We are a small-appliance maker with our own plastics moulding shop, and our retail customers keep asking for a robot that cleans windows. We need a household window-cleaning robot that clings to upright glass, wipes it and sprays its own water.

1. Volume: 100,000 a year.
2. Size: no more than 300 x 150 mm on the glass and 90 mm off it. Dry mass no more than 1.1 kg, without the adapter.
3. It works on framed upright panes, in any direction, with up to 5,600 Pa of suction at the glass.
4. It cleans a square metre in 5 minutes.
5. It carries 60 ml of water and mists the glass as it goes. The user refills it without tools.
6. It runs from our existing adapter, 24 V and 72 W, through a 4.5 mm round cord that ends in a 5.5 x 2.1 mm barrel plug with a screw collar.
7. In a power cut it stays on the glass for at least 20 minutes.
8. It takes our 5 mm safety rope and survives a jerk of 400 N on it.
9. It works outdoors in light drizzle, from 0 to 40 °C, with plain water.
10. The user starts and stops it by hand on the robot or with our infrared remote control, and takes the wiping cloth off by hand to wash it.
11. Factory cost: no more than 42 US dollars, without adapter, remote control and rope.
12. Our moulding machines take tools with at most two side movements. We don't solder on the final assembly line; bought units may arrive with their leads attached.

---

**What holds it up, and what that costs to turn**

Filled, the robot may weigh a little over 1 kg, so about 10 N pulls it down the glass. Whatever presses it on also drags when it moves. I take wet cloth on glass at a friction of 0.5 at worst.

The obvious layout is a suction box with a rubber track on each side and a cloth between. Tracks and cloth then share one pressing force. If both grip at 0.5, the tracks need more than half of it just to pull the cloth and the weight, and the cloth wipes each spot only in passing. Two turning round pads do better, because everything that presses also scrubs. One pad stands still while its motor lets the body swing about it and the other pad scrubs; then they change roles.

The brief's length would allow pads 150 mm across. Pressing force grows with the square of the diameter and its lever with the diameter, so the torque grows with the cube. I choose 132 mm over the pile, on axes 133 mm apart, which leaves 1 mm between the pads. At 150 mm the torque would be (150/132)³ = 1.47 times as high.

Suction fades between the disc's sealing land, at about 46 mm radius, and the edge of the pad's flat at 58.5 mm. It acts as if on a 52 mm radius: π x 0.052² x 5,600 = 47.6 N a pad. The pad ring presses the cloth at about that same radius, so turning a pad takes 0.5 x 47.6 x 0.052 = 1.24 N m.

**A drive to hold without power**

A spur or planetary train would need a brake to hold the swing. A worm with a small lead angle can hold by itself. Mine is single-start brass, with a lead angle of 4.8 degrees, on an acetal wheel of 62 teeth. At 49 per cent efficiency it only just holds (friction 0.081 against 0.079 needed), so test it greased and shaken; if it runs back, the angle must shrink. The wheel's 11-tooth pinion turns a gear of 53, so the ratio is 62 x 53 / 11 = 299.

A brushed 370-size motor gives 10 mN m at 8,300 rpm. With 49 per cent for the worm, 95 for the spur pair and 93 for bearings and seal, that makes 0.01 x 299 x 0.433 = 1.29 N m at 28 rpm. I rate it at 1.25. That is hardly more than the 1.24 needed, so the controller watches the motor current and eases the fan on glass that drags more than 1.1 N m.

The motor lies flat beside the gears. A 683 ball bearing takes the worm's thrust both ways, so none reaches the motor. The output shaft is stainless steel and runs in two sintered bushes. At 1.25 N m the last mesh carries 1.25 / 0.0212 = 59 N. Whether moulded acetal 7 mm wide lasts under that is open: its root stress is to be worked out against fatigue, and its life tested in grease. The two drives are the same parts, set half a turn apart, so one set of tools serves both. There are no encoders: a gyro measures the swing, and motor current shows when a pad meets the frame.

**One fan for two pads**

Two fans would let one pad cross a gap while the other holds. They would also add a second brushless motor with its driver. The cost target decides for one fan in the middle, but a leak under one pad then weakens both. So when the duct's pressure sensor shows a leak, the controller stops the swing and backs that pad off it; whether the robot holds meanwhile is to be tested. If it doesn't, each duct opening needs a valve.

The impeller is 56 mm across and its blades reach 27.2 mm radius. At 35,000 rpm they run at 100 m/s, which I estimate gives 5,800 Pa with the inlet shut. The motor takes 46 W. Air passes through the cloth, between the disc's spokes, through a 30 mm opening over each disc and along a duct 34 mm wide and 6.8 mm deep. A silicone lip on each disc seals against the chassis.

The adapter's 3 A is shared closely: fan 1.9 A, scrubbing motor held to 0.77 A, creeping pivot up to 0.19 A (0.57 A at a third of the volts), and the 5 V loads 0.13 A. That makes 2.99 A, so the charger rests while the robot walks.

For power cuts I buy a 14.8 V, 650 mAh pack with its own protection. The fan is wound so that it still reaches 27,000 rpm on 12 V. Pressure falls with the square of speed, to about 3,400 Pa, and the pads then press with 58 N between them.

**Water on a robot that turns**

The spray heads sit at the waist, half way along the tank, so with the robot upright a gravity feed would stop once the water fell below them. A small diaphragm pump sends water through two ultrasonic mesh heads under the waist and back to the tank, which also clears air from the hoses. The mist lands 61 mm from the centreline, beside the body.

The tank wraps round the upright fan motor, with 3.5 mm between them for cooling air. Its outlet is at the cord end, normally the lowest. With the tank part empty, spraying pauses when the cord end is up and may pause when the body is level. A silicone plug on a tether closes the filler in the flank.

**Shape and making**

The body is 244 x 116 mm over its trim, and lies inside a band drawn round both pads, so against a straight frame the cloth touches first. The height stacks up from pad to disc, duct, gears, then battery and main board side by side with the tank, and ends at 79 mm.

At 100,000 a year the plastic pieces are injection moulded: PC-ABS for shell and face, ABS for chassis, covers and discs, PP for tank and pad rings, PA6-GF30 for the impeller. The shell's vents, grip windows and filler seat lie on its two flanks, so two slides form them all and the tool stays within the limit. The worm is turned, the motor plate stamped and the shaft cold headed.

The cloth is stretched over a ring that snaps on to the disc with six hooks. Twelve pointed keys find sixty pointed notches, so the user needn't line anything up.

The rope goes round a 5 mm steel pin held at both ends, in the chassis and in the duct cover. At 400 N the 5.2 mm free span bends to 400 x 5.2 / 4 / 12.3 = 42 MPa. Past the pin's chamfers and the holes' lead-ins, the plastic round its ends sees about 21 MPa below and 12 above.

**Building it and opening it**

The inside stacks on the chassis from above: spray heads and pump, duct cover, gear trains and motors, blower, tank, battery, main board. Leads end in keyed plugs on the main board, with separate connector series for supply, 24 V motors and 5 V loads. The cord and the button ribbon have loops, so the shell lifts 50 mm before they are unplugged. No wire crosses a turning joint.

Six screws from below close the shell, and the discs go on last, because they cover some of those screws. To service it, one snaps off the pads, takes one screw out of each disc, pulls out the filler's plug and the sleeve that joins shell and tank, and then opens the shell.

**Check against the brief**

1. Volume: moulds, dies and heading suit 100,000 a year. Met.
2. Size and mass: 265 x 132 x 79 mm and 0.98 kg. Met.
3. Suction: 5,800 Pa is an estimate with the inlet shut, and leakage through the cloth lowers it. So 5,600 at the glass isn't shown; to be tested, and the impeller must grow if it falls short. Walking is also to be tested. The scrubbing pad twists the body with up to 1.24 N m, its sideways drag comes on top, and only the standing pad's grip of about 1.24 N m answers them. With the body level, I can scrub in the direction whose reaction carries the weight's 10.2 x 0.0665 = 0.68 N m. With the body upright the weight doesn't help, and the standing pad will creep; the gyro sees it. So working in any direction is missed with the body upright. There it must scrub against the swing, so that the drag takes from the twist; how fast each pad must turn for that is to be worked out. Round pads leave about 35 mm unwiped toward each corner.
4. Speed: lightly loaded, the pivot creeps at about 10 rpm, so the far pad's 117 mm flat covers some 160 cm² a second against the 33 needed. At the full 10 mN m, a quarter of the volts would give the motor only 10,300 / 4 - 2,000 = 575 rpm, which is 2 rpm at the pivot and 31 cm² a second. That would miss, so the pivot gets a third of the volts, held to 0.57 A: 10,300 / 3 - 2,000 = 1,433 rpm, or 78 cm² a second. That leaves out overlap, changes of pivot and the speeds still owed in point 3, so the 5 minutes are to be worked out with those, then tested.
5. Water: the tank holds about 65 ml, but its vent goes under before it is full. At 23.5 mm high inside, I estimate that this would happen at 59 ml, 1 ml short, so the tank is 24.5 mm high inside: 59 x 24.5 / 23.5 = 61.5 ml. That is 1.5 ml over on an estimate, to be checked by filling one; if it holds less, the tank must grow further. Misting as it goes is missed with the cord end up and the tank part empty, and may be with the body level. The controller therefore cleans in sideways rows with the cord end down, which may cost time; that needs the upright walk of point 3, so the miss stands until then. Refilling needs no tools: met.
6. Adapter and cord: the 4.5 mm cord and 5.5 x 2.1 mm plug with screw collar are as asked, met. 2.99 A of 3 A leaves no reserve, and the 5 V share is estimated: measure it, and lower the fan's limit if need be.
7. Power cut: 9.6 Wh at an estimated 21 W is 27 minutes, and holding the filled weight takes a friction of 10.2 / 58 = 0.18. Met on paper with new cells; to be tested with aged ones, at 0 °C and on wet glass, and a larger pack fitted if they give out early. The charger rests on the walk, so the controller lets the robot start only on a full pack.
8. Rope: 5 mm fits the 6.5 mm channel, met. ABS yields near 40 MPa, and a 10 mm pin would load the plastic round its upper end to 31. So the pin is 12 mm long, the extra at this end, under a boss 3.4 mm high: 200 / (5 x 3.3) = 12 MPa. The weak spot is now the plastic round the lower end, at 21 MPa; the jerk is to be tested.
9. Drizzle and temperature: the tray has drains and the output shafts are stainless, but the shell is vented, not sealed. The boards need a protective coat, which isn't in the model yet. To be tested.
10. Controls and cloth: the button takes 5 N and a pad pulls off at about 45 N, met; remote range through the dark window, to be tested.
11. Cost: not costed, so the 42 dollars are unproven; parts and work must be priced before release. One fan, brushed motors without encoders and paired drives serve it.
12. Tools and line: no more than two side movements in any tool. Leads plug in on the line, and the ribbon is soldered to the button board before it gets there. Met.

You won't find the upright walk or the boards' coat in the model that follows yet. Don't release it before the speeds for that walk are worked out, since the misting needs them too, before parts and work are priced, and before the rope's jerk and the hold during a leak are tested.

design.py (build123d, millimetres) builds the pieces and their assembly, and ends with product, the parts list, where each made piece names the folder of its shop programs. Part 1 of 3:

FILE: design.py
"""Twin-disc window cleaning robot with water spray.

The robot's own frame: X along the body away from the cord, Y across it, Z away from the glass.
A drive's frame: u outward from its disc's axis, v across; the two drives are half a turn apart.
"""

import functools
import math

from build123d import *


# ---------------------------------------------------------------- outside
DISC_X = 66.5  # each disc's axis from the middle
HEIGHT = 79  # glass to the crown of the face
PAD_R, PAD_H = 66, 15
PAD_T = 4  # cloth with its pile
FULLNESS = 2.25  # of the body's ends; 2 is an ellipse
# Outlines: half width at the waist, half width over the discs, half length, flatness of the waist
RIM = (52.5, 57.4, 121.5, 1.8)
SEAM = (38.4, 46.4, 112.6, 1)
TRIM_Z, SHELL_Z, SKIRT_Z, SEAM_Z = 28, 31, 36, 69
TRIM_PROUD = 0.4
SKIRT = [(SHELL_Z, 0.6), (SKIRT_Z, 0.9)]  # height, set in from the rim
SKIRT_STEP = 0.4
FOOT, BELLY, FLANK_ROWS = (51.2, 56.1, 120.2, 1.8), (43.5, 52.6, 117.4, 1.3), 12  # the flank curves from its foot, through its belly half way up, to the seam
FLANK = [(SKIRT_Z + (SEAM_Z - SKIRT_Z) * t, [a * (1 - t) * (1 - 2 * t) + 4 * b * t * (1 - t) + c * t * (2 * t - 1) for a, b, c in zip(FOOT, BELLY, SEAM)])
         for t in (k / (FLANK_ROWS - 1) for k in range(FLANK_ROWS))]
FACE_INSET, FACE_EDGE, FACE_LAND, FACE_ROUND, FACE_RINGS = 0.5, 2, 0.7, 1.4, 30  # the panel: set in from the seam; its edge's height, upright part and roundness; sections
LIP_H, LIP_AT, LIP_W = 2.8, 3.8, 3.8  # the lip: height, set in from the seam, half width
LIP_FROM, LIP_FULL = 45, 90  # along X the lip grows between these
GRIP = (30, 44, 40, 52)  # half length; heights of its tips, lower edge and upper edge
GRIP_RECESS = (37, 44.5, 38.5, 54)
RECESS_DEPTH, GRIP_SUNK = 0.5, 1.1
VENT_L, VENT_W, VENT_PITCH = 5, 1.3, 6.8
VENT_ROWS = [(58.5, 6), (61.7, 5), (64.9, 6)]  # height, slots
PILL_X, PILL_Z, PILL_L, PILL_W, PILL_TILT = -65, 75.4, 36.6, 18.4, 6  # floor of the recess round window and button
BUTTON_X, BUTTON_D, BUTTON_PROUD = -74, 17.4, 0.8
WINDOW_X, WINDOW_L, WINDOW_W, WINDOW_PROUD, WINDOW_WEB = -55.6, 12.4, 17.4, 0.3, 1
SYMBOL_R, SYMBOL_W, SYMBOL_DEPTH = 4, 0.8, 0.4
NOTCH_X, NOTCH_W, NOTCH_Z = -103, 5.5, 67  # the cord's notch: its inner end, width, and the centre of its sill
NOTCH_FLARE, NOTCH_BEVEL = (-111, 1.5), (70.8, 18)  # its mouth in the shell: start along X, width gained a side; its edge in the face: height, angle
CORD_D = 4.5
PLUG_X, FILLER_Z, FILLER_Y = -28.5, 37.2, -52.5  # the underside of the filler plug's head, on the right side
FILLER_HEAD = (13, 10, 1.5)

# ---------------------------------------------------------------- mouldings and screws
WALL, THIN, RIB_T, DRAFT, PIN_DRAFT = 2.2, 1.6, 1.5, 1, 0.7
LAP = 2  # thickness under a screw's head
BIG, BIG_L, BIG_PILOT, BIG_CLEAR, BIG_BOSS = 2.6, 10, 2.1, 2.9, 5.4  # housing screws
SMALL, SMALL_L, SMALL_PILOT, SMALL_CLEAR, SMALL_BOSS = 2.2, 6.5, 1.8, 2.5, 4.6  # light screws
M3_CLEAR = 3.2
EAR_R = 3.8

# ---------------------------------------------------------------- chassis and air duct
FLOOR_Z = 16  # underside of the chassis
FLOOR_TOP = FLOOR_Z + WALL
TRAY = [(FLOOR_Z, 5), (18, 3), (22, 1.7), (TRIM_Z, 0.9)]  # height, set in from the rim
TRAY_ROOM = [(FLOOR_TOP, 5.4), (22, 3.9), (TRIM_Z, 2.9)]
TONGUE, TONGUE_H = (3.1, 4.4), 2  # the trim band's tongues, set in from the rim
DECK_Z, DECK_TOP, DECK_R = 25, 27, 27  # duct cover
DUCT_R, DUCT_WALL, PORT_R = 17, 2, 15
GASKET_T, GASKET_W, GASKET_SQUEEZE = 2, 4, 0.7
PEGS, PEG_D = [(-30, 23.5), (30, -23.5)], 3  # locate the duct cover
PILLARS = [(105, 14), (29, 38), (29, -38), (-29, 38), (-93, -35), (-105, -14)]  # shell screws
PILLAR_Z, PILLAR_D, PILLAR_BORE, BOSS_FLOOR = 50, 8.4, 5.6, 60.5
ROPE_X, ROPE_PIN, ROPE_PIN_Z = -112.5, (5, 12), 17.1  # anchor of the safety rope, for a jerk of 400 N
ROPE_WAY, ROPE_SILL, ROPE_FLARE = 6.5, 18.5, 2  # a U-channel leads the rope's end round the pin and out again
ROPE_LIP = (-119.1, 2)  # the sill's end along X, and its radius
ROPE_EYE, ROPE_EYE_TOP, ROPE_COLLAR, ROPE_PLAY = 7.6, 30.4, 1.3, 0.2  # the pin is shut in between two blind holes
ROPE_SCREWS, ROPE_TONGUE = [(-113.6, 11.8), (-113.6, -11.8)], (14.5, -116.5, -119.6)  # the channel's roof: half width, shoulder and end along X
ROPE_R = ROPE_PIN[0] / 2 + ROPE_WAY
DRAINS, DRAIN_D = [(-109, 21.5), (-109, -21.5)], 2.5  # at the tray's lowest end
TAP_AT, TAP_D, TAP_TOP, TAP_BORE, TAP_HOLE = (-44, -16.4), 5.6, 46.3, 3.7, (1.2, 1)  # a tower on the duct takes the sensor's port; its hole: size, offset
SENSOR, SENSOR_HOSE = (7, 3.5, 9, 3), (2.9, 3.9, 4.5)  # width, body height, height with its port, port; the sleeve as stretched on it: bore, outside, length

# ---------------------------------------------------------------- shell and face, inside
LEDGE_Z, LEDGE_R = 67, 34  # the ledge that carries the face panel
CUPS = [(s * DISC_X, y) for s in (1, -1) for y in (39, -39)] + [(103, -13.5), (-103, 13.5)]  # panel screws
CUP_Z, CUP_D = 64.5, 8.2
WALL_RIBS, WALL_RIB_Z, WALL_RIB_H = (-78, -56, -46, 46, 56, 78), 41, 2.5  # along X on both flanks, their foot and height
PACK_RIBS, PACK_RIB_Y, PACK_PLAY = (58, 80), (-13, 28), 0.4  # keep the battery on its tape
GRIP_FLANGE, GRIP_T, GRIP_GATE = (34, 44.3, 38, 54), 1.3, (51.5, 39.1)  # the pad for its gate: height, Y
COLLAR_Z, FLANGE_T, FLANGE_W = 71.5, 1, 1.1  # seat and flanges of window and button
BUTTON_PLAY, BUTTON_TRAVEL, BUTTON_PIP = 0.2, 1.3, (2.5, 0.3)  # the switch is held 0.2 in and makes at 1, which leaves 0.5 of overtravel
CLAMP_X, CLAMP_Y, CLAMP_Z, CLAMP_W, CORD_Z = -94, 6.5, 64.5, 7, 66.5
CLAMP_GAP, CLAMP_SADDLE, CLAMP_TEETH = 3.4, 5.6, (4.8, 0.7)  # a rib squeezes the cord by a quarter and bends it between two teeth: their spacing, height
JACKET_X = CLAMP_X + 4.5

# ---------------------------------------------------------------- disc drive, 299 to 1
PRESSURE_ANGLE, BACKLASH = 20, 0.06  # backlash on each wheel
SPUR_M, PINION_TEETH, GEAR_TEETH, SHIFT = 0.8, 11, 53, 0.35
ROOT_ROUND = 0.35  # at the foot of the moulded teeth
WORM_M, WHEEL_TEETH, WORM_D = 0.6, 62, 7.2  # normal module; single start, lead angle 4.8; 0.11 of backlash bears centres 0.15 short
SPUR_PLAY = 0.1  # added to the spur gears' centre distance, for the mouldings' scatter
MOTOR_V, MOTOR_U, WORM_Z = -34, 4, 39.5  # the motor's axis and front face
MOTOR_D, MOTOR_L, MOTOR_PILOT, MOTOR_SHAFT, MOTOR_SCREWS, MOTOR_TAGS = 24.4, 30.8, (6.4, 1.7), (2, 10.5), 8.5, 7  # size 370
PLATE_T, PLATE_R = 1, 12
WORM_U, WORM_HUB, WORM_THREAD, WORM_SHOULDER, WORM_NECK, WORM_L, WORM_JOURNAL = 6.5, 5.6, (12.5, 20), 4.2, 22.3, 26.7, 2.99
WORM_BORE_L, WORM_DRILL, WORM_GROOVE_TIP = 8.5, (1.9, 9.7), 0.45
BEARING, BEARING_RINGS, WORM_CLIP = (3, 7, 3), (4.3, 4.7), (1.9, 4.5, 0.5)  # 683, which takes the worm's thrust both ways, and its DIN 6799 clip
SEAT_U, SEAT_W, SEAT_TOP, SEAT_BORE, SEAT_RELIEF = (27.6, 33.4), 10.4, 42, 5.6, (30.9, 2.2)  # its pocket, with a lip at each end; cut away for the wheel: to u, from the axis
GEAR_Z, GEAR_W, GEAR_HUB, GEAR_HUB_Z, GEAR_RIM_R, GEAR_WEB = 28.5, 7, 13, (27.4, 36.5), 17.8, 2.2
PINION_Z, PINION_W, WHEEL_W, WHEEL_RIM_R, WHEEL_HUB, WHEEL_HUB_Z = 28.4, 7.6, 5, 16, 6.6, (27.5, 42.2)
PIN, PIN_KNURL, PIN_Z, PIN_PLAY, END_FLOAT = (3, 22), (3.2, 3.5), 22.5, 0.05, 0.2  # knurl: outside, length; the wheel's bore is reamed
SHAFT_Z, SHAFT_TOP, SHAFT_HEX, SHAFT_PLAY, SHAFT_THREAD_L, SHAFT_DRILL = 8.5, 43.8, 6.5, 0.04, 7, (2.5, 9.5)
CLIP = (5, 11, 0.7)  # DIN 6799: groove, outside, thickness
LOW_BUSH, LOW_BUSH_Z = (8, 12, 8, 16, 2), 21  # bore, outside, length, flange, its thickness; seat
TOP_BUSH, TOP_BUSH_Z, TOP_BOSS = (6, 9, 4), 40.3, 12
THRUST = (8, 14, 1)  # DIN 988
BREAK = 0.3  # chamfer on turned edges
PRESS, CRUSH = 0.04, 0.016  # interference of a plain seat; that of the ribs which grip a bush, as a share of its diameter
BOX_TOP, BOX_RIB_H, BOX_GAP, HUMP_U = 45.8, 0.8, 0.7, (-22, 10)  # gear cover
HUMP_VENT_U, HUMP_VENT, HUMP_VENT_PITCH = -8.5, (20, 2.8), 5.2  # three slots over the motor: middle; length, width; pitch
BOX_SCREWS = [(-8, 27), (25, 14), (16, -44.3)]
BOX_DOWELS, DOWEL_D, DOWEL_PLAY, DOWEL_EAR_R = [(-1.5, 27.2), (22.5, -43.6)], 2.5, 0.16, 2.7
TROUGH_U, TROUGH_W, TROUGH_CORNER = 35.4, 14.4, 3.2  # the worm's trough
HELIX = math.degrees(math.asin(WORM_M / WORM_D))
WHEEL_M = WORM_M / math.cos(math.radians(HELIX))
WORM_LEAD, WHEEL_R = math.pi * WHEEL_M, WHEEL_M * WHEEL_TEETH / 2
CENTRES = SPUR_M * (PINION_TEETH + GEAR_TEETH) / 2 + SPUR_PLAY
WHEEL_V = MOTOR_V + WORM_D / 2 + WHEEL_R
WHEEL_U = math.sqrt(CENTRES**2 - WHEEL_V**2)
BEARING_U = WORM_U + WORM_NECK
GEAR_ROOM = SPUR_M * (GEAR_TEETH / 2 + 1 - SHIFT) + BOX_GAP
WHEEL_ROOM = WHEEL_R + WORM_M + BOX_GAP
HUB_TOP = LOW_BUSH_Z - LOW_BUSH[4] - THRUST[2]

# ---------------------------------------------------------------- disc and pad ring
DISC_R, DISC_Z, DISC_PLATE, DISC_RIM_Z, DISC_HUB, DISC_SPOKES, SPOKE_T, DISC_RIBS = 48.9, 6, (9, 11), 13, 12, 9, 2.6, 18
SPOKE_ROUND, SPOKE_SHOULDER = 0.8, 1.5  # where the spokes leave the hub, and how far they keep its height
SEAL_R, SEAL_STRETCH, SEAL_GROOVE_Z, SEAL_LIP = (16.4, 19.4), 0.5, 13.5, (22.5, 0.6)  # lip: radius, preload
RING_R, RING_LEDGE_R, RING_TOP, RING_CHANNEL_R = 49.2, 45.5, 14, 59
DISC_TEETH, RING_KEYS, DISC_LAND_R = 60, 12, (45.8, 47.3)  # pointed teeth all round and pointed keys: the ring seats at any angle; the land inside them seals
RING_KEY, RING_KEY_R, RING_KEY_PLAY = (2.2, 3.8, 1.3, 0.3), 47.6, 0.3  # width, height, height and flat of the point
HOOKS, HOOK_W, HOOK_T, HOOK_SLOT, HOOK_CATCH = 6, 10, 1, 1.2, 0.5  # 25 N push the ring on, 45 N pull it off
SPIKES, SPIKE_ROWS, SPIKE = 36, (50, 55), (0.9, 1.1)  # bite into the cloth's back and drive it: tip, height
HEM_R, HEM_ROUND = 55.5, 7  # where the hem turns down into the ring
ELASTIC_R, ELASTIC_W = 50.7, 5  # draws the hem tight round the ring's inner wall

# ---------------------------------------------------------------- suction fan
BLOWER_R, BLOWER_TOP, BLOWER_WALL = 32.5, 42, 2
BLOWER_SCREWS = [(x, y) for x in (18, -18) for y in (32, -32)]
EXHAUST = (-5, 13, 26, 32.5)  # from and to along X, inner edge, sill
FAN_GASKET_R, FAN_GASKET_T, FAN_GASKET_SQUEEZE = (30.3, 33.3), 1, 0.3
FAN_MOTOR_D, FAN_MOTOR_L, FAN_PILOT, FAN_SHAFT, FAN_SCREWS = 36, 29, (13, 2), (3.17, 11.5), 12.5  # size 3629
IMPELLER_R, EYE_R, EYE_Z, SHROUD_Z, BLADE_Z, IMPELLER_T, IMPELLER_HUB = 28, 11, 27.6, 29.2, (30, 35.4), 1.4, 7
BLADES, BLADE_T, BLADE_SWEEP, BLADE_R = 9, 1.1, 55, 27.2  # 100 m/s at the tips at 35000 rpm: 5800 Pa with the inlet shut
BALANCE_RIM = (24.5, 1.4, 1)  # radius, width, height: stock that is cut away to balance the welded wheel
CHIMNEY_R, SPIGOT_H = 21.5, 7  # the tank's hole round the fan motor

# ---------------------------------------------------------------- water
TANK_L, TANK_W, TANK_CORNER, TANK_TOP, TANK_WALL = 80, 62, 14, 69.5, 1.5  # holds 60 ml
TANK_SCREWS = [(-10, 35), (-10, -35)]
FILLER_X, WELL_Y, NECK_END, NECK_D, NECK_BORE, NECK_SOCKET = -27.7, -25.2, -46.5, 9.2, 6, (6.6, 4)  # filler neck; its socket: bore, depth
FILLER_HOLE, SLEEVE_BORE, SLEEVE_FLANGE, SLEEVE_BEAD, SLEEVE_SQUEEZE = 7.4, 5.2, (9.4, 0.8), 8.4, 0.3  # a sleeve seals in the shell's hole and in the socket
PLUG_STEM, PLUG_TAB = 7, (5, 7, 1.1)  # a tab for the nail: width, reach, thickness
TETHER_X, TETHER, TETHER_BARB = -33.9, (1.8, 17), (2.7, 2.5)  # keeps the plug on the shell: diameter, length
OUTLET_AT, RETURN_AT = (-35.5, -8), (-27.3, 24.5)  # at the cord end, which is lowest at work
BREATHER_AT, BREATHER_D, BREATHER_HOLE = (24, -24.8), 7, 4  # in the corner that is highest both at work and with the filler up
HOSE, HOSE_Z, HOSE_BEND, BARB = (2, 4), 29.5, 5, (2.5, 1.2, 6, 2.9)  # barb: shank, bore, length, ridge
WICK_T, WICK_GAP, WICK_SQUEEZE, WICK_POSTS = 2, 2.9, 0.5, (66, 16)  # its gap from the tank's outside; spacing of the posts that hold it down
PUMP_X, PUMP_Y, PUMP_HEAD, PUMP_MOTOR, PUMP_PORTS = -50, -41.5, (14, 13), (12, 20), 2.7
CRADLE_X, CRADLE, CRADLE_SQUEEZE = -74, (12, 16), 0.6
SPRAY_Y, SPRAY_D, SPRAY_NOSE, SPRAY_Z = 40, 12, 10, (6.5, 34)
MESH_AT, MESH_D, SPRAY_TILT = (2.2, 11), 6, 60  # off the head's axis, height; the mist lands 61 from the middle, beside the body
SPRAY_SCREWS, SPRAY_FLANGE_Z, SPRAY_FLANGE_T = 15, 22.5, 1.5

# ---------------------------------------------------------------- electrics
BATTERY, BATTERY_AT, TAPE, TAPE_AT = (52, 57, 14.6), (67.5, 8.5), (32, 32, 1, 4), (DISC_X, 0)  # four 14500 cells
PACK_Z = BOX_TOP + BOX_RIB_H + TAPE[2]
BOARD_Z, BOARD_T = 50.6, 1.6
BOARD_OUTLINE = [(-40.5, 22.5), (-40.5, -42.5), (-82.5, -42.5), (-82.5, -29.5), (-101.5, -29.5), (-101.5, 27), (-91, 39), (-78, 39), (-78, 22.5)]
BOX_POSTS, DECK_POSTS = [(31, -8), (20, MOTOR_V)], [(-18, 29), (15.5, 25)]  # carry the main board
GUSSETS, GUSSET_H = [(-18, 20), (7, 25)], 13  # brace the deck's posts toward these places
KEYBOARD_Z, KEYBOARD_T, KEYBOARD_X, KEYBOARD_W = 65.3, 1.2, (-44, -81), 21
KEYBOARD_SCREWS = [(-72, 14.5), (-72, -14.5)]
RIBBON_X, RIBBON_Y = -62, -8.4
POWER_WIRE, WIRE, RIBBON_WIRE, WIRE_Z, OVER_TANK_Z = 1.4, 1.2, 0.9, 66.1, 70.8  # AWG 22, 24 and 28, and the heights at which they run
CORD_PATH = [(0, -67, 7.5), (50, -61, 7.5), (94, -62, 6.5), (96, -90, 5.5)]
CORD_BEND = 14
SWITCH = (6, 3.8, 4.8, 3, 8)  # width, body height, height as fitted, button, span
XH, PH = (2.5, 4.9, 5.8, 7, 1, 9.8), (2, 3.9, 4.5, 6, 0.75, 8)  # JST: pitch, added length, width, height, hole, height with the plug
VH, VH_AXIS, VH_WALL, VH_POST, VH_PLUG = (3.96, 3.9, 3.2, 8.5, 1.7, 10), 4.2, 4, (1.14, 14.9), (1.4, 20.5)  # side entry: the posts' height; from the pins to its wall; post: width, end; plug: underside, end
SOCKETS = {  # ways, series, place, turn; supply, 24 V motors and 5 V loads each have their own series
    "supply": (2, VH, (-84.5, 5.5), 0),
    "battery": (3, XH, (-52.5, -21), 90),
    "fan": (4, XH, (-47, 15.3), 90),
    "near motor": (2, XH, (-58, 18), 0),
    "far motor": (2, XH, (-49.5, -37.5), 90),
    "pump": (2, PH, (-76.5, -37), 90),
    "left spray": (2, PH, (-84, 24), 90),
    "right spray": (2, PH, (-58.3, -38), 0),
    "button": (8, PH, (RIBBON_X, -29.5), 0),
}

NEAR, FAR = -1, 1
SIDES = (NEAR, FAR)


def drive(side, u, v):
    """Where a point of a drive's frame lies on the robot."""
    return side * (DISC_X + u), side * v


BOX_SCREW_PLACES = [drive(side, *p) for side in SIDES for p in BOX_SCREWS]
BOARD_SCREWS = [drive(NEAR, *p) for p in BOX_POSTS + DECK_POSTS]
SPRAY_SCREW_PLACES = [(x, y) for y in (-SPRAY_Y, SPRAY_Y) for x in (-SPRAY_SCREWS, SPRAY_SCREWS)]
CLAMP_SCREWS = [(CLAMP_X, CLAMP_Y), (CLAMP_X, -CLAMP_Y)]
SLOPE = math.tan(math.radians(DRAFT))
BASE = (Align.CENTER, Align.CENTER, Align.MIN)


# ================================================================ features


def post(d, root, tip, mode=Mode.ADD, draft=DRAFT):
    """A drafted round, d across at its tip; subtracted, a cored hole with its mouth at root."""
    plane, high = Plane((0, 0, root), z_dir=(0, 0, tip - root)), abs(tip - root)
    add(Solid.make_cone(d / 2 + high * math.tan(math.radians(draft)), d / 2, high, plane), mode=mode)


def rod(d, start, end, mode=Mode.ADD):
    """A plain round along Z."""
    add(Solid.make_cylinder(d / 2, abs(end - start), Plane((0, 0, min(start, end)))), mode=mode)


def hole(d, mouth, floor, lead=0.0):
    """A plain hole along Z, with a lead-in at its mouth."""
    rod(d, mouth, floor, Mode.SUBTRACT)
    if lead:
        post(d, mouth, mouth + math.copysign(lead, floor - mouth), Mode.SUBTRACT, 45)


def pilot(d, mouth, floor):
    """A cored hole for a thread-forming screw, d across half way down, with a lead-in."""
    post(d - abs(floor - mouth) * math.tan(math.radians(PIN_DRAFT)), mouth, floor, Mode.SUBTRACT, PIN_DRAFT)
    post(d, mouth, mouth + math.copysign(0.35, floor - mouth), Mode.SUBTRACT, 45)


def ribbed_seat(d, mouth, floor):
    """A bush's seat: a loose bore with six ribs, which the bush crushes on its way in."""
    hole(d + 0.1, mouth, floor, 0.5)
    for k in range(6):
        with Locations(polar(d * (1 - CRUSH) / 2 + 0.8, 60 * k)):
            rod(1.6, mouth + math.copysign(0.7, floor - mouth), floor)


def barb(plane):
    """A hose barb that stands on a plane."""
    shank, _, length, ridge = BARB
    corners = [(0, 0), (shank / 2, 0), (shank / 2, length / 2), (ridge / 2, length / 2), (shank / 2 - 0.15, length), (0, length)]
    add(plane * Solid.revolve(Face(Wire.make_polygon([(r, 0, z) for r, z in corners])), 360, Axis.Z))


def rib(a, b, thick, root, tip, mode=Mode.ADD, draft=DRAFT):
    """A drafted rib from a to b, that thick at its root."""
    a, b = Vector(*a, root), Vector(*b, root)
    foot = Face.make_rect((b - a).length, thick, Plane((a + b) / 2, x_dir=b - a, z_dir=(0, 0, tip - root)))
    extrude(foot, abs(tip - root), taper=draft, mode=mode)


def turned(*profile, mode=Mode.ADD):
    """A profile of (radius, height) corners, revolved about Z."""
    revolve(Face(Wire.make_polygon([(r, 0, z) for r, z in profile])), Axis.Z, mode=mode)


def pointed(r, count, turn, length, corners, mode=Mode.ADD):
    """Teeth that run outward from r, with an outline of (across, height) corners."""
    tooth = Solid.extrude(Face(Wire.make_polygon([(r, y, z) for y, z in corners])), (length, 0, 0))
    with PolarLocations(0, count, turn):
        add(tooth, mode=mode)


def polar(r, degrees):
    return r * math.cos(math.radians(degrees)), r * math.sin(math.radians(degrees))


def half_width(shape, x):
    """Half the width of an outline between the discs' axes."""
    waist, lobe, _, flat = shape
    return waist + (lobe - waist) * math.sin(math.pi / 2 * min(abs(x) / DISC_X, 1)) ** (2 * flat)


def plan(shape, inset=0.0):
    """Points all round a waisted outline."""
    quarter = [(DISC_X * k / 6, half_width(shape, DISC_X * k / 6) - inset) for k in range(6)]
    for k in range(9):
        c, s = polar(1, 90 * k / 8)
        r = (abs(c) ** FULLNESS + s**FULLNESS) ** (-1 / FULLNESS)
        quarter.append((DISC_X + (shape[2] - inset - DISC_X) * r * s, (shape[1] - inset) * r * c))
    half = quarter + [(x, -y) for x, y in quarter[-2::-1]]
    return half + [(-x, y) for x, y in half[-2:0:-1]]


def loop(points):
    """A smooth closed line, as two halves that meet at the waist."""
    points, n = [Vector(p) for p in points], len(points) // 2
    way = Vector(points[1].X, 0, 0)
    halves = [Edge.make_spline(half, [way * s, way * -s], parameters=list(range(n + 1)), scale=False) for half, s in ((points[: n + 1], 1), (points[n:] + points[:1], -1))]
    return Wire(halves)


def waisted(rows, ruled=False):
    """A loft through (height, outline, inset) rows."""
    return Solid.make_loft([loop([(x, y, z) for x, y in plan(shape, inset)]) for z, shape, inset in rows], ruled)


def gear_outline(module, teeth, shift, z, root_round=0.0):
    """Involute teeth, the first of them on +X; hobbed ones take the round of their roots from the hob."""
    pitch, angle = module * teeth / 2, math.radians(PRESSURE_ANGLE)
    root, tip, base = pitch - module * (1.25 - shift), pitch + module * (1 + shift), pitch * math.cos(angle)
    involute = lambda r: math.tan(math.acos(min(base / r, 1))) - math.acos(min(base / r, 1))
    half = lambda r: math.degrees((math.pi / 2 + 2 * shift * math.tan(angle) - BACKLASH / module) / teeth + involute(pitch) - involute(r))
    radii, edges = [root + (tip - root) * k / 4 for k in range(5)], []
    for k in range(teeth):
        middle, step = 360 * k / teeth, 360 / teeth
        rise = [Vector(*polar(r, middle - half(r)), z) for r in radii]
        fall = [Vector(*polar(r, middle + half(r)), z) for r in radii[::-1]]
        edges += [Edge.make_spline(rise), Edge.make_three_point_arc(rise[-1], (*polar(tip, middle), z), fall[0]), Edge.make_spline(fall),
                  Edge.make_three_point_arc(fall[-1], (*polar(root, middle + step / 2), z), (*polar(root, middle + step - half(root)), z))]
    outline = Face(Wire(edges))
    return outline.fillet_2d(root_round, [v for v in outline.vertices() if math.hypot(v.X, v.Y) < radii[1]]) if root_round else outline


# ================================================================ skin


@functools.cache
def flank(inset=0.0):
    """The shell's leaning wall as a solid."""
    return waisted([(z, shape, inset) for z, shape in FLANK])


@functools.cache
def skirt(inset=0.0):
    """The upright band under it; inside, the two meet without a step."""
    return waisted([(z, RIM, more + inset + (SKIRT_STEP if inset and z == SKIRT_Z else 0)) for z, more in SKIRT], ruled=True)


def face_height(x, y, inset):
    """The face over the seam: its edge, the crown, and a lip that grows toward the ends."""
    crown = (1 - (abs(x) / SEAM[2]) ** 3) ** 1.7 * (1 - (y / half_width(SEAM, x)) ** 2)
    grown = math.sin(math.pi / 2 * min(max((abs(x) - LIP_FROM) / (LIP_FULL - LIP_FROM), 0), 1)) ** 2
    return FACE_EDGE + (HEIGHT - SEAM_Z - FACE_EDGE) * crown + LIP_H * grown * math.exp(-(((inset - LIP_AT) / LIP_W) ** 2))


@functools.cache
def dome(depth=0.0):
    """The face, lofted through rings from its edge to its crown; with a depth, the room that far under it."""
    edge, foot, rings = FACE_INSET + depth, -0.3 * depth if depth else FACE_LAND, []
    follow = lambda run: run / (1 + (run / 18) ** 4) ** 0.25  # the outer rings follow the seam, the inner ones shrink to the middle
    for k in range(FACE_RINGS + 1):
        run = edge + (SEAM[0] - edge) * (k / FACE_RINGS + 5 * (k / FACE_RINGS) ** 2 * (1 - k / FACE_RINGS / 3)) / (1 + 10 / 3)
        share = 1 - 0.96 * (run - follow(run)) / (SEAM[0] - follow(SEAM[0]))
        rise = math.tanh((run - edge) / FACE_ROUND)
        ring = [(x * share, y * share) for x, y in plan(SEAM, follow(run))]
        rings.append([(x, y, SEAM_Z + (1 - rise) * foot + rise * (face_height(x, y, run) - depth) if k < FACE_RINGS else HEIGHT - depth) for x, y in ring])
    return Solid.make_loft([loop(ring) for ring in rings])


@functools.cache
def lens(size, play=0.0):
    """A lens-shaped prism through the left wall."""
    half, tips, low, high = size[0] - 3 * play, size[1], size[2] + play, size[3] - play
    with BuildPart() as prism:
        with BuildSketch(Plane.XZ.offset(-LEDGE_R)) as shape:
            with BuildLine():
                ThreePointArc((-half - 2, tips), (0, low), (half + 2, tips))
                ThreePointArc((-half - 2, tips), (0, high), (half + 2, tips))
            make_face()
            fillet(shape.vertices(), 0.8 - play)
        extrude(amount=LEDGE_R - RIM[1], taper=0)
    return prism.part


@functools.cache
def cord_notch():
    """The round-bottomed notch in the shell's end."""
    with BuildPart() as notch:
        with BuildSketch(Plane.YZ.offset(-RIM[2])):
            with Locations((0, NOTCH_Z + NOTCH_W)):
                SlotCenterToCenter(2 * NOTCH_W, NOTCH_W, rotation=90)
        extrude(amount=RIM[2] - DISC_X - LEDGE_R + 1)
        for x, more in ((NOTCH_FLARE[0], -0.2), (-BELLY[2], NOTCH_FLARE[1])):
            with BuildSketch(Plane.YZ.offset(x)):
                with Locations((0, NOTCH_Z + NOTCH_W - more)):
                    SlotCenterToCenter(2 * NOTCH_W, NOTCH_W + 2 * more, rotation=90)
        loft()
    return notch.part


def filler_plane(x, y):
    """Square to the filler's axis, facing outward."""
    return Plane((x, y, FILLER_Z), x_dir=(1, 0, 0), z_dir=(0, -1, 0))


def make_shell():
    with BuildPart() as room:
        add([skirt(WALL), flank(WALL)])
        split(bisect_by=Plane.XY.offset(LEDGE_Z), keep=Keep.BOTTOM)
    with BuildPart() as bosses:
        with Locations(*PILLARS):
            post(BIG_BOSS, LEDGE_Z + 1, PILLAR_Z, draft=0.6)
        for x, y in PILLARS:
            out = (Vector(x, y) - Vector(max(-DISC_X, min(x, DISC_X)), 0)).normalized() * 16
            rib((x, y), (x + out.X, y + out.Y), RIB_T + 0.3, LEDGE_Z + 1, PILLAR_Z + 3, draft=0.6)
        with Locations(*CUPS):
            post(CUP_D, LEDGE_Z + 1, CUP_Z - LAP)
        add(flank(WALL / 2), mode=Mode.INTERSECT)
    with BuildPart() as ribs:
        for x in WALL_RIBS:
            rib((x, -RIM[1]), (x, RIM[1]), RIB_T + 0.1, LEDGE_Z + 1, WALL_RIB_Z, draft=PIN_DRAFT)
        add(flank(WALL / 2), mode=Mode.INTERSECT)
        add(flank(WALL + WALL_RIB_H), mode=Mode.SUBTRACT)
    with BuildPart() as recess:
        add(lens(GRIP_RECESS))
        add(flank(RECESS_DEPTH), mode=Mode.SUBTRACT)
    with BuildPart() as seat:  # of the filler's sleeve
        with BuildSketch(filler_plane(FILLER_X, FILLER_Y + SLEEVE_FLANGE[1])):
            Circle(SLEEVE_FLANGE[0] / 2 + 0.3)
        extrude(amount=-4.5)
        add([skirt(WALL / 2), flank(WALL / 2)], mode=Mode.SUBTRACT)
    with BuildPart() as shell:
        add([skirt(), flank()])
        add(room.part, mode=Mode.SUBTRACT)
        add([bosses.part, ribs.part])
        with BuildSketch(Plane.XY.offset(LEDGE_Z - 1)):
            SlotCenterToCenter(2 * DISC_X, 2 * LEDGE_R)
        extrude(amount=SEAM_Z - LEDGE_Z + 2, mode=Mode.SUBTRACT)
        with Locations(*PILLARS):
            pilot(BIG_PILOT, PILLAR_Z, PILLAR_Z + BIG_L - 1)
            post(BIG_CLEAR - 0.3, SEAM_Z, BOSS_FLOOR, Mode.SUBTRACT)
        with Locations(*CUPS):
            post(SMALL_BOSS + 0.3, SEAM_Z, CUP_Z, Mode.SUBTRACT, 4)
            hole(SMALL_CLEAR, CUP_Z - LAP, CUP_Z)
        for tool in (recess.part, lens(GRIP)):
            add([tool, tool.rotate(Axis.Z, 180)], mode=Mode.SUBTRACT)
        add(seat.part)
        for side in SIDES:
            with BuildSketch(Plane.XZ.offset(side * (LEDGE_R + 1))):
                for z, count in VENT_ROWS:
                    with Locations((0, z)), GridLocations(VENT_PITCH, 0, count, 1):
                        SlotOverall(VENT_L, VENT_W)
            extrude(amount=side * 12, mode=Mode.SUBTRACT)
        with BuildSketch(filler_plane(PLUG_X, FILLER_Y)):
            Ellipse(FILLER_HEAD[0] / 2 + 0.2, FILLER_HEAD[1] / 2 + 0.2)
        extrude(amount=2, mode=Mode.SUBTRACT)
        for x, d, floor in ((FILLER_X, SLEEVE_FLANGE[0] + 0.1, FILLER_Y + SLEEVE_FLANGE[1]), (FILLER_X, FILLER_HOLE, NECK_END), (TETHER_X, TETHER[0], NECK_END)):
            add(Solid.make_cylinder(d / 2, floor - FILLER_Y + 1, filler_plane(x, floor)), mode=Mode.SUBTRACT)
        add(cord_notch(), mode=Mode.SUBTRACT)
    return shell.part


def make_grip_insert():
    with BuildPart() as flange:
        add(lens(GRIP_FLANGE))
        add(flank(WALL), mode=Mode.INTERSECT)
    with BuildPart() as grip:
        add(lens(GRIP, 0.1))
        add(flank(GRIP_SUNK), mode=Mode.INTERSECT)
        add(flange.part)
        add(flank(WALL + GRIP_T), mode=Mode.SUBTRACT)
        add(Solid.make_cone(1.2, 1.3, 1.9, Plane((0, GRIP_GATE[1], GRIP_GATE[0]), z_dir=(0, 1, 0))))
    return grip.part


def pill_plane(above=0.0):
    """The floor of the recess round window and button, or a plane above it."""
    return Plane((PILL_X, 0, PILL_Z), x_dir=(polar(1, PILL_TILT)[0], 0, polar(1, PILL_TILT)[1]), z_dir=(-polar(1, PILL_TILT)[1], 0, polar(1, PILL_TILT)[0])).offset(above)


def window_outline(z, grow=0.0, gap=0.0):
    """The upper part of the pill, hollowed round the button."""
    with BuildSketch(Plane.XY.offset(z)) as outline:
        with Locations((WINDOW_X, 0)):
            Circle(WINDOW_W / 2 + grow)
            Rectangle(WINDOW_L + 3 * min(grow, 0), WINDOW_W + 2 * grow, align=(Align.MAX, Align.CENTER))
        with Locations((BUTTON_X, 0)):
            Circle(BUTTON_D / 2 + BUTTON_PLAY + WINDOW_WEB + gap, mode=Mode.SUBTRACT)
    return outline.sketch


@functools.cache
def face_notch():
    with BuildPart() as notch:
        with BuildSketch(Plane.XY.offset(SEAM_Z)):
            with Locations((NOTCH_X - 10, 0)):
                SlotOverall(20, NOTCH_W)
        extrude(amount=HEIGHT - SEAM_Z, taper=-2)
        with BuildSketch(Plane.XY.offset(NOTCH_BEVEL[0])):
            with Locations((NOTCH_X - 10, 0)):
                SlotOverall(20, NOTCH_W)
        extrude(amount=HEIGHT - NOTCH_BEVEL[0], taper=-NOTCH_BEVEL[1])
    return notch.part


def make_face_panel():
    with BuildPart() as bosses:
        with Locations(*CUPS):
            post(SMALL_BOSS, HEIGHT, CUP_Z)
        with Locations(*KEYBOARD_SCREWS):
            post(SMALL_BOSS, HEIGHT, KEYBOARD_Z + KEYBOARD_T)
        with Locations(*CLAMP_SCREWS):
            post(SMALL_BOSS, HEIGHT, CLAMP_Z)
        rib(*CLAMP_SCREWS, RIB_T + 0.3, HEIGHT, CLAMP_Z + 1)
        rib((CLAMP_X - 2, 0), (CLAMP_X + 2, 0), CLAMP_SADDLE + 0.4, CLAMP_Z, CLAMP_Z + CLAMP_GAP, Mode.SUBTRACT, 5)  # a saddle for the cord
        for x in PACK_RIBS:
            rib((x, PACK_RIB_Y[0]), (x, PACK_RIB_Y[1]), RIB_T - 0.1, HEIGHT, PACK_Z + BATTERY[2] + PACK_PLAY, draft=PIN_DRAFT)
        with BuildSketch(Plane.XY.offset(COLLAR_Z)):
            with Locations((PILL_X, 0)):
                SlotOverall(PILL_L + 2 * THIN, PILL_W + 2 * THIN)
        extrude(amount=HEIGHT - COLLAR_Z, taper=-DRAFT)
        with Locations((BUTTON_X - BUTTON_D / 2 - FLANGE_W, 0)):
            post(1.4, COLLAR_Z + 1, COLLAR_Z - FLANGE_T - BUTTON_TRAVEL - 0.4)  # keeps the button from turning
        add(dome(WALL / 2) + Solid.make_box(2 * SEAM[2], 2 * SEAM[1], 10, Plane((-SEAM[2], -SEAM[1], SEAM_Z - 10))), mode=Mode.INTERSECT)
    with BuildPart() as panel:
        add(dome())
        extrude(panel.faces().filter_by(Plane.XY).sort_by(Axis.Z)[0], FACE_LAND, dir=(0, 0, -1))
        add(dome(WALL), mode=Mode.SUBTRACT)
        add(bosses.part)
        with BuildSketch(pill_plane()):
            SlotOverall(PILL_L, PILL_W)
        extrude(amount=2, taper=-35, mode=Mode.SUBTRACT)
        with Locations((BUTTON_X, 0)):
            post(BUTTON_D + 2 * BUTTON_PLAY, COLLAR_Z, PILL_Z + 1, Mode.SUBTRACT, 0.6)
        extrude(window_outline(COLLAR_Z, 0.1), HEIGHT - COLLAR_Z, taper=0.6, mode=Mode.SUBTRACT)
        with Locations(*CUPS):
            pilot(SMALL_PILOT, CUP_Z, SEAM_Z + 1.5)
        with Locations(*CLAMP_SCREWS):
            pilot(SMALL_PILOT, CLAMP_Z, SEAM_Z + 2)
        with Locations(*KEYBOARD_SCREWS):
            pilot(SMALL_PILOT, KEYBOARD_Z + KEYBOARD_T, SEAM_Z + 4.3)
        add(face_notch(), mode=Mode.SUBTRACT)
    return panel.part


def make_window():
    with BuildPart() as room:
        extrude(window_outline(COLLAR_Z - FLANGE_T, -THIN, THIN), HEIGHT - COLLAR_Z, taper=0.6)
        split(bisect_by=pill_plane(WINDOW_PROUD - THIN), keep=Keep.BOTTOM)
    with BuildPart() as window:
        extrude(window_outline(COLLAR_Z, 0, 0.1), HEIGHT - COLLAR_Z, taper=0.6)
        split(bisect_by=pill_plane(WINDOW_PROUD), keep=Keep.BOTTOM)
        extrude(window_outline(COLLAR_Z, FLANGE_W, 0.1), -FLANGE_T)
        add(room.part, mode=Mode.SUBTRACT)
    return window.part


def button_top():
    """The button's slanted face, in its own frame."""
    top = pill_plane(BUTTON_PROUD)
    return Plane((0, 0, top.origin.Z - COLLAR_Z + (BUTTON_X - top.origin.X) * math.tan(math.radians(PILL_TILT))), top.x_dir, top.z_dir)


def make_button():
    """About its own axis, its flange's top on z = 0."""
    top, board = button_top(), KEYBOARD_Z + KEYBOARD_T - COLLAR_Z
    with BuildPart() as room:
        post(BUTTON_D - 2 * THIN, -FLANGE_T, 6, draft=0.6)
        split(bisect_by=top.offset(-THIN), keep=Keep.BOTTOM)
    with BuildPart() as button:
        post(BUTTON_D - 0.1, 0, 6, draft=0.6)
        split(bisect_by=top, keep=Keep.BOTTOM)
        fillet(button.faces().sort_by(Axis.Z)[-1].edges(), 0.4)
        with BuildSketch(top):
            with BuildLine(mode=Mode.PRIVATE):
                arc = CenterArc((0, 0), SYMBOL_R, 35, 290)
            SlotArc(arc, SYMBOL_W)
            with Locations((SYMBOL_R * 0.7, 0)):
                SlotOverall(SYMBOL_R * 1.15, SYMBOL_W)
        extrude(amount=-SYMBOL_DEPTH, dir=(0, 0, 1), mode=Mode.SUBTRACT)
        with BuildSketch():
            Circle(BUTTON_D / 2 + FLANGE_W)
            with Locations((BUTTON_D / 2 + 0.2, 0)):
                Rectangle(4, BUTTON_D, align=(Align.MIN, Align.CENTER), mode=Mode.SUBTRACT)
            with Locations((-BUTTON_D / 2 - FLANGE_W, 0)):
                Circle(0.9, mode=Mode.SUBTRACT)
        extrude(amount=-FLANGE_T)
        add(room.part, mode=Mode.SUBTRACT)
        for x, y in ((2.6, 0), (0, 2.6)):
            rib((-x, -y), (x, y), 1.2, top.origin.Z - THIN + 0.5, board + SWITCH[2] + BUTTON_PIP[1])
        post(BUTTON_PIP[0], top.origin.Z - THIN + 0.5, board + SWITCH[2], draft=0.6)  # this pip works the switch, before the cross stops on its case
    return button.part


def make_trim_band():
    low, high = TRIM_Z - TONGUE_H, SHELL_Z + TONGUE_H
    with BuildPart() as trim:
        add(waisted([(TRIM_Z, RIM, -TRIM_PROUD), (SHELL_Z, RIM, -TRIM_PROUD / 2)], ruled=True))
        for root, tip in ((TRIM_Z, low), (SHELL_Z, high)):
            add(waisted([(root, RIM, TONGUE[0]), (tip, RIM, TONGUE[0] + 0.3)], ruled=True))
        add(waisted([(low, RIM, TONGUE[1] + 0.2), (high, RIM, TONGUE[1] + 0.05)], ruled=True), mode=Mode.SUBTRACT)
        rib((ROPE_X, 0), (-RIM[2] - 1, 0), 2 * ROPE_TONGUE[0] + 1.5, low - 1, TRIM_Z, Mode.SUBTRACT, 0)  # clears the rope's anchor
    return trim.part


def make_filler_sleeve():
    """Its flange's outer face on z = 0, its stem toward -z; from the outside it is a funnel."""
    (flange, thick), gap, bore = SLEEVE_FLANGE, NECK_END - FILLER_Y, SLEEVE_BORE / 2
    wall, stem, end = (FILLER_HOLE + SLEEVE_SQUEEZE) / 2, (NECK_SOCKET[0] + SLEEVE_SQUEEZE) / 2, gap + NECK_SOCKET[1] - 0.2
    with BuildPart() as sleeve:
        turned((bore + 1, 0), (flange / 2, 0), (flange / 2, -thick), (wall, -thick), (wall, 0.9 - gap), (SLEEVE_BEAD / 2, 0.9 - gap), (SLEEVE_BEAD / 2, 0.6 - gap), (stem, -gap),
               (stem, 0.7 - end), (stem - 0.35, -end), (bore, -end), (bore, -1.4))
    return sleeve.part


def make_filler_plug():
    """About its stem; its head's underside on z = 0, the stem toward -z, the tab toward the face."""
    stem, tail, (barb_d, barb_l) = SLEEVE_BORE / 2, TETHER[0] / 2, TETHER_BARB
    with BuildPart() as plug:
        sections = []
        for height, share in ((0, 1), (0.4, 0.96), (0.75, 0.8), (1, 0.5)):
            with BuildSketch(Plane((PLUG_X - FILLER_X, 0, height * FILLER_HEAD[2])), mode=Mode.PRIVATE) as section:
                Ellipse(share * FILLER_HEAD[0] / 2, share * FILLER_HEAD[1] / 2)
            sections.append(section.sketch)
        loft(sections)
        with BuildSketch():  # stands 3 clear of the leaning flank
            with Locations((PLUG_X - FILLER_X, PLUG_TAB[1] / 2)):
                SlotOverall(PLUG_TAB[1], PLUG_TAB[0], rotation=90)
        extrude(amount=PLUG_TAB[2])
        turned((0, 0), (stem + 0.8, 0), (stem + 0.05, -1.2), (stem + 0.05, -2), (stem + 0.25, -2.4), (stem + 0.25, -4), (stem - 0.5, -PLUG_STEM), (stem - 1.4, -PLUG_STEM), (stem - 1.5, -3), (0, -3))  # a bead seals in the sleeve
        with BuildSketch(Plane.XZ):
            Polygon(*[(TETHER_X - FILLER_X + r, z) for r, z in ((0, 0.3), (0, -TETHER[1]), (0.5, -TETHER[1]), (barb_d / 2, barb_l - 0.3 - TETHER[1]), (barb_d / 2, barb_l - TETHER[1]), (tail, barb_l - TETHER[1]), (tail, 0.3))], align=None)
        revolve(axis=Axis((TETHER_X - FILLER_X, 0, 0), (0, 0, 1)))
    return plug.part


def make_pad_face():
    edge = PAD_H / 2
    with BuildPart() as pad:
        with BuildSketch(Plane.XZ):
            with BuildLine():
                Polyline((PAD_R - edge, PAD_T), (0, PAD_T), (0, 0), (PAD_R - edge, 0))
                CenterArc((PAD_R - edge, edge), edge, -90, 90)
                Line((PAD_R, edge), (PAD_R - PAD_T, edge))
                CenterArc((PAD_R - edge, edge), edge - PAD_T, -90, 90)
            make_face()
        revolve(axis=Axis.Z)
    return pad.part


def make_pad_hem():
    edge = PAD_H / 2
    with BuildPart() as hem:
        with BuildSketch(Plane.XZ):
            with Locations(((PAD_R + HEM_R - PAD_T) / 2, edge)):
                RectangleRounded(PAD_R - HEM_R + PAD_T, PAD_H, HEM_ROUND)
                RectangleRounded(PAD_R - HEM_R - PAD_T, PAD_H - 2 * PAD_T, HEM_ROUND - PAD_T, mode=Mode.SUBTRACT)
                Rectangle(PAD_R, PAD_H, align=(Align.CENTER, Align.MAX), mode=Mode.SUBTRACT)
        revolve(axis=Axis.Z)
    return hem.part


def make_pad_elastic():
    """As stretched on the ring."""
    with BuildPart() as elastic:
        rod(2 * (HEM_R - PAD_T), PAD_H / 2, PAD_H / 2 + ELASTIC_W)
        hole(2 * ELASTIC_R, PAD_H / 2, PAD_H / 2 + ELASTIC_W)
    return elastic.part


# ================================================================ chassis and duct


def rope_outline(r, z, flare=0.0):
    """A U round the rope's pin, open toward the cord end."""
    wall = TRAY_ROOM[1][1] - RIM[2] + 0.5
    with BuildSketch(Plane.XY.offset(z)) as outline:
        with BuildLine():
            ThreePointArc((ROPE_X, -r), (ROPE_X + r, 0), (ROPE_X, r))
            side = [(ROPE_X, r), (wall, r), (-RIM[2] - 1, r + flare)]
            Polyline(*side, *[(x, -y) for x, y in side[::-1]])
        make_face()
    return outline.sketch


@functools.cache
def rope_channel():
    with BuildPart() as channel:
        extrude(rope_outline(ROPE_R, FLOOR_Z, ROPE_FLARE), TRIM_Z + 1 - FLOOR_Z, dir=(0, 0, 1), taper=-DRAFT)
        with BuildSketch(Plane.XZ) as sill:  # rounded where the rope leaves
            with Locations((ROPE_LIP[0], ROPE_SILL)):
                Rectangle(3 * ROPE_R, 3 * ROPE_LIP[1], align=(Align.MIN, Align.MAX))
            fillet(sill.vertices().group_by(Axis.Y)[-1].sort_by(Axis.X)[0], ROPE_LIP[1])
        extrude(amount=2 * ROPE_R, both=True, mode=Mode.SUBTRACT)
    return channel.part

def make_chassis():
    rib_top, cradle_top = DECK_Z - GASKET_T + GASKET_SQUEEZE, DECK_Z - 0.5
    with BuildPart() as anchor:
        extrude(rope_outline(ROPE_R + THIN + 0.2, FLOOR_TOP - 0.5, 0.1), DECK_Z - FLOOR_TOP + 0.5, dir=(0, 0, 1), taper=DRAFT)
        for x, y in ROPE_SCREWS:
            rib((x, y), (-RIM[2], y), SMALL_BOSS - 0.6, FLOOR_TOP - 0.5, DECK_Z - 2)
        add(waisted([(z, RIM, inset + 1) for z, inset in TRAY]), mode=Mode.INTERSECT)
    with BuildPart() as chassis:
        add(waisted([(z, RIM, inset) for z, inset in TRAY]))
        add(waisted([(z, RIM, inset) for z, inset in TRAY_ROOM]), mode=Mode.SUBTRACT)
        with BuildSketch(Plane.XY.offset(FLOOR_TOP)):
            SlotCenterToCenter(2 * DISC_X, 2 * (DUCT_R + DUCT_WALL))
        extrude(amount=rib_top - FLOOR_TOP, taper=DRAFT)
        with BuildSketch(Plane.XY.offset(FLOOR_TOP)):
            SlotCenterToCenter(2 * DISC_X, 2 * DUCT_R)
        extrude(amount=rib_top - FLOOR_TOP, taper=-DRAFT, mode=Mode.SUBTRACT)
        for side in SIDES:  # ribs fan out from the duct under each end
            for angle in (-125, -65, -30, 45, 75, 120):
                if (side, angle) not in ((NEAR, 75), (NEAR, 120)):
                    rib(drive(side, *polar(DUCT_R + 1, angle)) if abs(angle) < 90 else drive(side, -10, math.copysign(DUCT_R + 1, angle)), drive(side, *polar(48, angle)), RIB_T - 0.2, FLOOR_TOP, FLOOR_TOP + 2.8)
        with Locations(*BOX_SCREW_PLACES, *BLOWER_SCREWS):
            post(BIG_BOSS, FLOOR_TOP, DECK_Z)
            pilot(BIG_PILOT, DECK_Z, FLOOR_TOP - 0.5)
        with Locations(*PEGS):
            post(PEG_D + 1, FLOOR_TOP, DECK_Z)
            post(PEG_D - 0.3, DECK_Z, DECK_TOP, draft=3)
        with Locations(*PILLARS):
            post(PILLAR_D, FLOOR_TOP, PILLAR_Z, draft=0.6)
            post(PILLAR_BORE, FLOOR_Z, PILLAR_Z - LAP, Mode.SUBTRACT, 0.6)
            hole(BIG_CLEAR, PILLAR_Z - LAP, PILLAR_Z)
        with Locations(*SPRAY_SCREW_PLACES):
            post(SMALL_BOSS, FLOOR_TOP, SPRAY_FLANGE_Z)
            pilot(SMALL_PILOT, SPRAY_FLANGE_Z, FLOOR_Z + 1)
        with Locations((0, SPRAY_Y), (0, -SPRAY_Y)):
            hole(SPRAY_NOSE + 0.3, FLOOR_TOP, FLOOR_Z, 0.4)
        with Locations((DISC_X, 0), (-DISC_X, 0)):
            hole(2 * PORT_R, FLOOR_Z, FLOOR_TOP, 0.5)
        near, far, inner = CRADLE_X + (CRADLE[0] + RIB_T) / 2, CRADLE_X - (CRADLE[0] + RIB_T) / 2, PUMP_Y + (CRADLE[1] + RIB_T) / 2
        outer = PUMP_Y - (CRADLE[1] + RIB_T) / 2
        for a, b in (((near, inner), (near, outer)), ((far, inner), (far, outer)), ((near + RIB_T / 2, inner), (far - RIB_T / 2, inner)), ((near + RIB_T / 2, outer), (far - RIB_T / 2, outer))):
            rib(a, b, RIB_T, FLOOR_Z + 1.5, cradle_top - 1.5)  # pocket of the pump's cradle
        add(anchor.part)
        with Locations(*ROPE_SCREWS):
            post(SMALL_BOSS, FLOOR_TOP, DECK_Z)
            pilot(SMALL_PILOT, DECK_Z, FLOOR_TOP)
        add(rope_channel(), mode=Mode.SUBTRACT)
        with Locations((ROPE_X, 0)):
            post(ROPE_PIN[0] + 1.6, ROPE_SILL, ROPE_SILL + ROPE_COLLAR, draft=40)
            hole(ROPE_PIN[0] + ROPE_PLAY, ROPE_SILL + ROPE_COLLAR, ROPE_PIN_Z, 0.3)
        with Locations(*DRAINS):
            hole(DRAIN_D, FLOOR_Z, FLOOR_TOP + 0.5)
    return chassis.part


def make_duct_gasket():
    middle = DUCT_R + DUCT_WALL / 2
    with BuildPart() as gasket:
        with BuildSketch():
            SlotCenterToCenter(2 * DISC_X, 2 * middle + GASKET_W)
            SlotCenterToCenter(2 * DISC_X, 2 * middle - GASKET_W, mode=Mode.SUBTRACT)
        extrude(amount=GASKET_T)
    return gasket.part


def cradle_cut(side, d, u0, u1):
    """A round along the motor's axis, cut from the piece being built."""
    add(Solid.make_cylinder(d / 2, u1 - u0, Plane((*drive(side, u0, MOTOR_V), WORM_Z), z_dir=(side, 0, 0))), mode=Mode.SUBTRACT)


@functools.cache
def bearing_seat():
    """In a drive's frame: the pocket of the worm's bearing, open upward, in one piece with the gear pin's boss."""
    (start, end), (_, outside, width), under_wheel = SEAT_U, BEARING, WORM_Z - WHEEL_W / 2 - 0.4
    with BuildPart() as seat:
        with BuildSketch(Plane.XY.offset(DECK_TOP)) as foot:
            with Locations(((start + end) / 2, MOTOR_V)):
                Rectangle(end - start, SEAT_W)
            fillet(foot.vertices().sort_by(Axis((0, 0, 0), (1, -1, 0)))[-1], TROUGH_CORNER - 0.4)
        extrude(amount=SEAT_TOP - DECK_TOP, taper=0.6)
        for u, length, d in ((start - 1, end - start + 2, SEAT_BORE), (BEARING_U, width, outside - PRESS)):
            with BuildSketch(Plane.YZ.offset(u)):
                with Locations((MOTOR_V, WORM_Z + d)):
                    SlotCenterToCenter(2 * d, d, rotation=90)
            extrude(amount=length, mode=Mode.SUBTRACT)
        with BuildSketch(Plane((BEARING_U + width / 2, MOTOR_V, SEAT_TOP - 0.4))):  # lead-in
            Rectangle(width, outside - PRESS)
        extrude(amount=1, taper=-35, mode=Mode.SUBTRACT)
        rib((start - 1, MOTOR_V + SEAT_RELIEF[1] + 3), (SEAT_RELIEF[0], MOTOR_V + SEAT_RELIEF[1] + 3), 6, under_wheel, SEAT_TOP + 1, Mode.SUBTRACT, -DRAFT)
        with Locations((WHEEL_U, WHEEL_V)):
            post(2 * (WHEEL_ROOM - 0.3), SEAT_TOP + 1, under_wheel, Mode.SUBTRACT, 0.6)
    return seat.part
